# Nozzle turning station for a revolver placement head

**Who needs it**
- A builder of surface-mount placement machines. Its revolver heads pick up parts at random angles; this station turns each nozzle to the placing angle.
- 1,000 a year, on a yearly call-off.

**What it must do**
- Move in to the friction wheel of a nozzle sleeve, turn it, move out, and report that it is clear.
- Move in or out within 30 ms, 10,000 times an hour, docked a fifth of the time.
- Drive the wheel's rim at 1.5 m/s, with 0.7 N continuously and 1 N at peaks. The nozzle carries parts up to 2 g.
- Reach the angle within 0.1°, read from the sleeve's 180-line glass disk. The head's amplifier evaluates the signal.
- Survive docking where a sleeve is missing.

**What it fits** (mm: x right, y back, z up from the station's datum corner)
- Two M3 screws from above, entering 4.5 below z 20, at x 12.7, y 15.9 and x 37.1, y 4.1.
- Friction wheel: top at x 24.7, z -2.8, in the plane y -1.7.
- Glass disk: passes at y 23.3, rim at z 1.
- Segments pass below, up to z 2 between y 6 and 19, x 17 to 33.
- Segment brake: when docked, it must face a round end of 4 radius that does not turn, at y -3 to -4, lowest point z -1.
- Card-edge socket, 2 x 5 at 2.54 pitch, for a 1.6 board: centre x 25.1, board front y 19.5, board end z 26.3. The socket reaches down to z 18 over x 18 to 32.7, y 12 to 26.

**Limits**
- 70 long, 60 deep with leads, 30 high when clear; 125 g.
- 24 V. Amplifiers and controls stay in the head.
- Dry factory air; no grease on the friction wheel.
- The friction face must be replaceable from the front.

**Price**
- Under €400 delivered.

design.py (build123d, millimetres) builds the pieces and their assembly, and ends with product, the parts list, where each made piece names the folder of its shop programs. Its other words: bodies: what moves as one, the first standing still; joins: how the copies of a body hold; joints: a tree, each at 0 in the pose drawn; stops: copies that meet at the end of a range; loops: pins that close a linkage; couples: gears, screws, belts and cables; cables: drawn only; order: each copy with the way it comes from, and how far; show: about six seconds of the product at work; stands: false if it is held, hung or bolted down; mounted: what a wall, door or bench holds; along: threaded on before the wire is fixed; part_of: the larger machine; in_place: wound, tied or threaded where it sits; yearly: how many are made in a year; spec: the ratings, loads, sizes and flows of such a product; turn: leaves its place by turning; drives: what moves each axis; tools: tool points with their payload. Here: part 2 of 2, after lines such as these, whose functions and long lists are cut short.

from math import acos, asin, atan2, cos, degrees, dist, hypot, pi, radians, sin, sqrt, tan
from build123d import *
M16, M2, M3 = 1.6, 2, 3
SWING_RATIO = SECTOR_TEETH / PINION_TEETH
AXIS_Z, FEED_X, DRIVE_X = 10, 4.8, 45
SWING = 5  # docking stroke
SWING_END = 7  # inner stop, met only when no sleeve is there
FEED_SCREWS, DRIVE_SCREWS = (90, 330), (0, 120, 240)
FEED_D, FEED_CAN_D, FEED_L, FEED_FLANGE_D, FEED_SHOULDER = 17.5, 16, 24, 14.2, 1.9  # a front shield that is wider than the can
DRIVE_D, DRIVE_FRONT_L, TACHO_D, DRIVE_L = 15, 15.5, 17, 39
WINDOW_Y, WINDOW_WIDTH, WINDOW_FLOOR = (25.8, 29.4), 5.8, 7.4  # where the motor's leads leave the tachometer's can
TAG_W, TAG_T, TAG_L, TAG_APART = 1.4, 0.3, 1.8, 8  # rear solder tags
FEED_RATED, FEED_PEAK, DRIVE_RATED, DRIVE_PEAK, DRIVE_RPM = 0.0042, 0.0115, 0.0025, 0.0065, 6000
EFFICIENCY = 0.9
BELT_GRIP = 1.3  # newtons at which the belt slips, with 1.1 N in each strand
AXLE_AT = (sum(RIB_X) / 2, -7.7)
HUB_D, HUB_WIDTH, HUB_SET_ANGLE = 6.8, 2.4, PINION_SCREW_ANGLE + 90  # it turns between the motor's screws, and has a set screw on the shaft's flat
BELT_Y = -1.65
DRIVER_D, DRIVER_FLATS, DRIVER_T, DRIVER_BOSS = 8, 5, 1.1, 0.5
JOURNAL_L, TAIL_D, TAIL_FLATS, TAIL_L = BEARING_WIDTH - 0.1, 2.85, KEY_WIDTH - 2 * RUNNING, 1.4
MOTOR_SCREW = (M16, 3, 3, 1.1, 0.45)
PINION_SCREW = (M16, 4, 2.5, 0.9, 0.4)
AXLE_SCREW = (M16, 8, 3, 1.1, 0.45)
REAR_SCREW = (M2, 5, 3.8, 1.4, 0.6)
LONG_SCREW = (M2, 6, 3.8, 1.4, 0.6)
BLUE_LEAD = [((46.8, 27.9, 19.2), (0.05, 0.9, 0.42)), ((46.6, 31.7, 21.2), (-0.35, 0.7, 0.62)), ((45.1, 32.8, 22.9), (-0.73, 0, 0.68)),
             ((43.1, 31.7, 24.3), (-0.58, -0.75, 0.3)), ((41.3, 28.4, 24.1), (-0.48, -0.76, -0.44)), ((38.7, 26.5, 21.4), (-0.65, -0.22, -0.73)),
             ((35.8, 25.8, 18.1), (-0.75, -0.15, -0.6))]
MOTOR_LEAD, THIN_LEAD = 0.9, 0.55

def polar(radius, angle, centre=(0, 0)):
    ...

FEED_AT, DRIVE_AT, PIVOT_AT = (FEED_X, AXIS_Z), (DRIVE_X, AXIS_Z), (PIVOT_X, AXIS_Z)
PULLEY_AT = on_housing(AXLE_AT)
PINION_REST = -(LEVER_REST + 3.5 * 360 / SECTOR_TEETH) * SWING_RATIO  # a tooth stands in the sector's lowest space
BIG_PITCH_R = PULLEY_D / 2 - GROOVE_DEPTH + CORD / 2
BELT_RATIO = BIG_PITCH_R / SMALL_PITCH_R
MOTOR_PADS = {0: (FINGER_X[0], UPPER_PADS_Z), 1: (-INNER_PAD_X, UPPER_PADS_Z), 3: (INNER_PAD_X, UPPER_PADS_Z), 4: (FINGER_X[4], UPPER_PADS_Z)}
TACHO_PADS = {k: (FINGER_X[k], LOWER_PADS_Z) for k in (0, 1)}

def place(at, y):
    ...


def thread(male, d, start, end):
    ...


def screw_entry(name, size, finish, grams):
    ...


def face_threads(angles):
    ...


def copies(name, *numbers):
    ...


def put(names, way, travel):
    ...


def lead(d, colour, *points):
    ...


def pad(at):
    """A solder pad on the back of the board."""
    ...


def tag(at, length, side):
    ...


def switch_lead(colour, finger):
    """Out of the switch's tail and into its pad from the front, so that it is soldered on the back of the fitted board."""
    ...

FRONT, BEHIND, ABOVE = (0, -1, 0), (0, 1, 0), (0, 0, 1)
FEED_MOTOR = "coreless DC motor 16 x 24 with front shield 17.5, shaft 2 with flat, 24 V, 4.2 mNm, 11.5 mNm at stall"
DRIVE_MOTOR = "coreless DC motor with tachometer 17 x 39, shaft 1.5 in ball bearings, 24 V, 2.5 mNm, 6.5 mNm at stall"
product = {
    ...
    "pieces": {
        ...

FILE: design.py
        "Pinion": {"folder": "pinion", "material": "alloy steel 42CrMo4", "finish": "#8a8584 steel"},
        "Pinion hub": {"folder": "pinion_hub", "material": "free-cutting steel 11SMnPb30", "finish": "blackened steel"},
        "Belt pulley": {"folder": "belt_pulley", "material": "stainless steel 303", "finish": "stainless steel"},
        "Drive pulley": {"folder": "drive_pulley", "material": "stainless steel 303", "finish": "stainless steel"},
        "Driver": {"folder": "driver", "material": "free-cutting steel 11SMnPb30", "finish": "#6e5f57 blackened steel",
                   "threads": [thread(False, M16, (0, 0, -JOURNAL_L - TAIL_L), (0, 0, DRIVER_BOSS + DRIVER_T))]},
        "Locking ring": {"folder": "locking_ring", "material": "brass C360", "finish": "brass"},
        "Conversion board": {"folder": "conversion_board", "material": "FR4", "finish": "#b4b6ab plastic"},
        "Feed motor": {"bought": FEED_MOTOR, "material": "steel", "finish": "nickel", "grams": 24, "threads": face_threads(FEED_SCREWS)},
        "Feed rotor": {"bought": FEED_MOTOR, "material": "steel", "finish": "blackened steel", "grams": 3},
        "Drive motor": {"bought": DRIVE_MOTOR, "material": "steel", "finish": "nickel", "grams": 38, "threads": face_threads(DRIVE_SCREWS)},
        "Drive rotor": {"bought": DRIVE_MOTOR, "material": "steel", "finish": "steel", "grams": 4},
        "Bearing inner ring": {"bought": "BEARING 683", "finish": "steel"},  # the shielded 683-2Z, 3 wide
        "Bearing outer ring": {"bought": "BEARING 683", "finish": "steel"},
        "O-ring": {"bought": "O-ring drive belt 19 x 1, polyurethane 85 Shore A, stretched 8 %", "material": "TPU", "finish": "black rubber", "grams": 0.06},
        "Proximity switch": {"bought": "inductive proximity switch 3 x 12, PNP, 24 V 10 mA, range 1 mm", "material": "stainless steel 303", "finish": "stainless steel", "grams": 0.5},
        "Optical scanner": {"bought": "optical fork scanner, two tracks and zero pulse, 5 V 50 mA, aluminium body with pegs and keyed socket", "material": "aluminium 6061-T6", "finish": "#26272b anodised aluminium", "grams": 1.4},
        "Capacitor": {"bought": "dipped ceramic capacitor 10 nF 50 V", "material": "ceramic", "finish": "#c08a1e plastic", "grams": 0.03},
        "Sleeve": {"bought": "polyolefin heat-shrink sleeve 3 / 1", "material": "LDPE", "finish": "#35373d rubber", "grams": 0.05},
        "Feed motor screw": screw_entry("slotted cheese head screw ISO 1207", MOTOR_SCREW, "blackened steel", 0.1),
        "Drive motor screw": screw_entry("slotted cheese head screw ISO 1207", MOTOR_SCREW, "zinc steel", 0.1),
        "Pinion screw": screw_entry("slotted instrument screw, head 2.5,", PINION_SCREW, "stainless steel", 0.08),
        "Axle screw": screw_entry("slotted cheese head screw ISO 1207", AXLE_SCREW, "stainless steel", 0.15),
        "Board screw": screw_entry("slotted cheese head screw ISO 1207", REAR_SCREW, "zinc steel", 0.2),
        "Sensor screw": screw_entry("slotted cheese head screw ISO 1207", LONG_SCREW, "zinc steel", 0.23),
        "Set screw": {"bought": "ISO4026 M1.6x2", "finish": "blackened steel"},
        "Shim": {"bought": "shim ring 2 x 4 x 0.2, steel", "material": "steel", "finish": "steel", "grams": 0.015},
        "E-clip": {"bought": "DIN6799 1.5", "finish": "blackened steel"},
    },
    "bodies": {
        "frame": ["Housing-1"],
        "lever": ["Toothed lever-1", "Lever pin-1", "Shim-1", "E-clip-1", "Bearing inner ring-1", "Driver-1", "Axle screw-1"],
        "pinion": ["Feed rotor-1", "Pinion hub-1", "Set screw-2", "Pinion-1", *copies("Pinion screw", 1, 2)],
        "belt pulley": ["Belt pulley-1", "Bearing outer ring-1"],
        "belt": ["O-ring-1"],
        "drive pulley": ["Drive rotor-1", "Drive pulley-1", "Set screw-1"],
    },
    "joins": [
        ["Pivot bush-1", "Housing-1", "press"], ["Pivot bush-2", "Housing-1", "press"],
        ["Lever pin-1", "Toothed lever-1", "press"], ["Capacitor-1", "Drive motor-1", "solder"],
        ["Bearing outer ring-1", "Belt pulley-1", "press"],  # a light N7 seat, secured with retaining compound
        ["Sleeve-1", "Drive motor-1", "press"],  # it is shrunk onto the terminal and its lead
        ["Locking ring-1", "Proximity switch-1", "clamp"],  # the screw draws the ring's saddle onto the barrel, and the barrel into its bore
    ],
    "joints": [
        {"name": "swing", "type": "hinge", "on": "frame", "moves": "lever", "at": place(PIVOT_AT, 0), "axis": list(FRONT), "range": [0, SWING_END]},
        {"name": "feed", "type": "hinge", "on": "frame", "moves": "pinion", "at": place(FEED_AT, 0), "axis": list(FRONT)},
        {"name": "turn", "type": "hinge", "on": "lever", "moves": "belt pulley", "at": place(PULLEY_AT, BELT_Y), "axis": list(FRONT)},
        {"name": "drive", "type": "hinge", "on": "frame", "moves": "drive pulley", "at": place(DRIVE_AT, BELT_Y), "axis": list(FRONT)},
        {"name": "belt", "type": "hinge", "on": "frame", "moves": "belt", "at": place(DRIVE_AT, BELT_Y), "axis": list(FRONT)},
    ],
    "loops": [{"between": ["belt", "belt pulley"], "type": "slot", "at": place(PULLEY_AT, BELT_Y), "axis": list(FRONT), "along": [PULLEY_AT[0] - DRIVE_X, 0, PULLEY_AT[1] - AXIS_Z]}],
    # in use the segment's friction wheel, which belongs to the head, ends the inward stroke before the inner stop
    "stops": [{"joint": "swing", "at": at, "between": ["Toothed lever-1", "Housing-1"]} for at in (0, SWING_END)],
    "couples": [
        {"follows": "feed", "drive": "swing", "ratio": -SWING_RATIO, "between": ["Pinion-1", "Toothed lever-1"]},
        {"follows": "drive", "drive": "turn", "between": ["Drive pulley-1", "Belt pulley-1"], "belt": "O-ring-1"},
    ],
    "drives": [
        {"joint": "swing", "by": ["Feed motor-1", "Feed rotor-1"], "rated": round(FEED_RATED * SWING_RATIO * EFFICIENCY, 3),
         "peak": round(FEED_PEAK * SWING_RATIO * EFFICIENCY, 3), "speed": round(SWING / 0.03), "brake": False},
        {"joint": "turn", "by": ["Drive motor-1", "Drive rotor-1"], "rated": round(DRIVE_RATED * BELT_RATIO * EFFICIENCY, 4),
         "peak": round(min(DRIVE_PEAK * BELT_RATIO * EFFICIENCY, BELT_GRIP * BIG_PITCH_R / 1000), 4), "speed": round(DRIVE_RPM * 6 / BELT_RATIO, -2), "brake": False, "with": "swing"},
    ],
    "tools": [{"on": "Belt pulley-1", "at": place(PULLEY_AT, BELT_Y), "payload_kg": 0.002}],  # the part on the nozzle, which the pulley turns but the head carries
    # The head's axis card, servo amplifier, feed controller, fuses and emergency stop are outside this unit; all rails but the scanner's come in by the card edge.
    # Drive motor: servo amplifier, +-24 V, 0.35 A at stall; fingers A1, A2; blue and black lead, 0.14 mm2.
    # Feed motor: feed controller, +-24 V, 0.45 A at stall; fingers A4, A5; grey and red lead, 0.14 mm2. It swings in with the rated 0.17 A,
    #   presses with 0.34 A while docked (a fifth of the cycle; 1.8 N on the friction wheel, which carries the turn's peak torque),
    #   and withdraws and holds with 0.04 A, helped by the belt: 0.17 A r.m.s.
    # Tachometer: to the servo amplifier's speed input, 1 V per 1000 rpm; fingers B1, B2; yellow and green lead.
    # Proximity switch: 24 V, 10 mA; fingers B3 (0 V, blue), B4 (output to the feed controller, black), B5 (+24 V, brown).
    # Optical scanner: 5 V, 50 mA and its track signals pass by its own keyed socket to the head's track amplifier.
    "cables": [
        lead(MOTOR_LEAD, "#1560c0", *BLUE_LEAD, ((31.6, 24.6, 15.6), (-0.6, -0.55, -0.58)), (pad(MOTOR_PADS[0]), FRONT)),
        lead(MOTOR_LEAD, "black", (pad(MOTOR_PADS[1]), BEHIND), ((28.8, 25.9, 15.6), (0.35, 0.75, 0.55)), ((32.6, 29.3, 18.5), (0.95, 0.3, 0)),
             ((36.1, 29.4, 15), (0.1, -0.2, -1)), ((36.3, 28.4, 11.9), (0.2, -0.35, -0.9)), ((DRIVE_X - WINDOW_FLOOR - TAG_T, sum(WINDOW_Y) / 2, AXIS_Z), (0.65, -0.35, -0.65))),
        lead(MOTOR_LEAD, "red", (tag(FEED_AT, FEED_L, 1), BEHIND), ((14, 33, 10.4), (1, 0, 0.1)), ((19.4, 26.8, 12.6), (0.35, -0.85, 0.4)), (pad(MOTOR_PADS[4]), FRONT)),
        lead(MOTOR_LEAD, "grey", (tag(FEED_AT, FEED_L, -1), BEHIND), ((6.5, 34.2, 10), (1, 0.15, 0)), ((16, 33.8, 10.4), (1, -0.25, 0.15)),
             ((21.7, 27, 13), (0.3, -0.9, 0.35)), (pad(MOTOR_PADS[3]), FRONT)),
        lead(THIN_LEAD, "yellow", (tag(DRIVE_AT, DRIVE_L, -1), BEHIND), ((38, 46.2, 8.8), (-1, 0, -0.4)), ((35, 42, 7.4), FRONT), ((32, 29, 8.2), (-0.35, -1, 0.1)),
             (pad(TACHO_PADS[0]), FRONT)),
        lead(THIN_LEAD, "green", (tag(DRIVE_AT, DRIVE_L, 1), BEHIND), ((45, 47.4, 8.6), (-1, 0.05, -0.25)), ((37.5, 47, 7.2), (-1, -0.2, -0.1)), ((34, 42, 7), (-0.1, -1, 0)),
             ((29.8, 29, 8.2), (-0.4, -1, 0.12)), (pad(TACHO_PADS[1]), FRONT)),
        switch_lead("blue", 2), switch_lead("black", 3), switch_lead("brown", 4),
    ],
    # the pivot's bushes and the teeth get a film of lithium grease as lever and pinion go on, and again at each service; the O-ring and its grooves stay dry
    "order": [
        put(["Housing"], ABOVE, 30),
        put(["Pivot bush-1"], FRONT, 6),
        put(["Pivot bush-2"], BEHIND, 12),
        {"group": "feed unit", "steps": [
            put(["Feed motor", "Feed rotor"], ABOVE, 20),
            put(["Pinion hub"], FRONT, 6),
            put(["Set screw-2"], place(polar(1, PINION_REST + HUB_SET_ANGLE), 0), 5),
        ]},
        put(["@feed unit"], BEHIND, 28),
        put(copies("Feed motor screw", 1, 2), FRONT, 8),
        {"group": "drive unit", "steps": [
            put(["Drive motor", "Drive rotor"], ABOVE, 20),
            put(["Drive pulley"], FRONT, 10),
            put(["Set screw-1"], (0, 0, -1), 5),
        ]},
        put(["@drive unit"], BEHIND, 30),
        put(copies("Drive motor screw", 1, 2, 3), FRONT, 8),
        put(["Proximity switch"], FRONT, 18),  # leads first, up to the step of its bore
        put(["Locking ring"], ABOVE, 10),
        put(["Sensor screw-1"], ABOVE, 14),
        {"group": "lever unit", "steps": [
            put(["Toothed lever"], ABOVE, 20),
            put(["Lever pin"], FRONT, 22),
            {"group": "pulley unit", "steps": [
                put(["Belt pulley"], ABOVE, 15),
                put(["Bearing inner ring", "Bearing outer ring"], FRONT, 6),
                put(["Driver"], FRONT, 8),
            ]},
            put(["@pulley unit"], FRONT, 8),
            put(["Axle screw"], BEHIND, 10),
        ]},
        put(["@lever unit"], FRONT, 22),
        put(["Shim"], BEHIND, 4),
        put(["E-clip"], (1, 0, 0), 6),
        put(["Pinion"], FRONT, 6),
        put(copies("Pinion screw", 1, 2), FRONT, 8),
        {"put": ["O-ring-1"], "in_place": "wound"},  # stretched over both pulleys from the front
        put(["Optical scanner"], BEHIND, 12),
        put(copies("Sensor screw", 2, 3), BEHIND, 16),
        put(["Conversion board"], BEHIND, 28),  # with the six motor leads soldered in and their far ends free; the switch's leads thread into it from the front
        put(copies("Board screw", 1, 2), BEHIND, 10),  # then the switch's leads are soldered on the board's back, and the others to the motors
        put(["Capacitor"], ABOVE, 6),
        put(["Sleeve"], BLUE_LEAD[0][1], 6),
    ],
    "show": [
        {"move": {"swing": SWING}, "seconds": 0.7},
        {"move": {"turn": 540}, "seconds": 1.3},
        {"move": {"turn": 500}, "seconds": 0.4},
        {"move": {"swing": 0}, "seconds": 0.7},
        {"move": {"swing": SWING}, "seconds": 0.7},
        {"move": {"turn": 0}, "seconds": 1.4},
        {"move": {"swing": 0}, "seconds": 0.7},
    ],
    "spec": {"grams": 110, "volts": 24, "mates": [["Housing-1", "M3"]],
             "loads": [{"on": "Belt pulley-1", "newtons": round(1000 * FEED_PEAK * SWING_RATIO * EFFICIENCY / hypot(*AXLE_AT), 1), "way": list(ABOVE)}]},
}
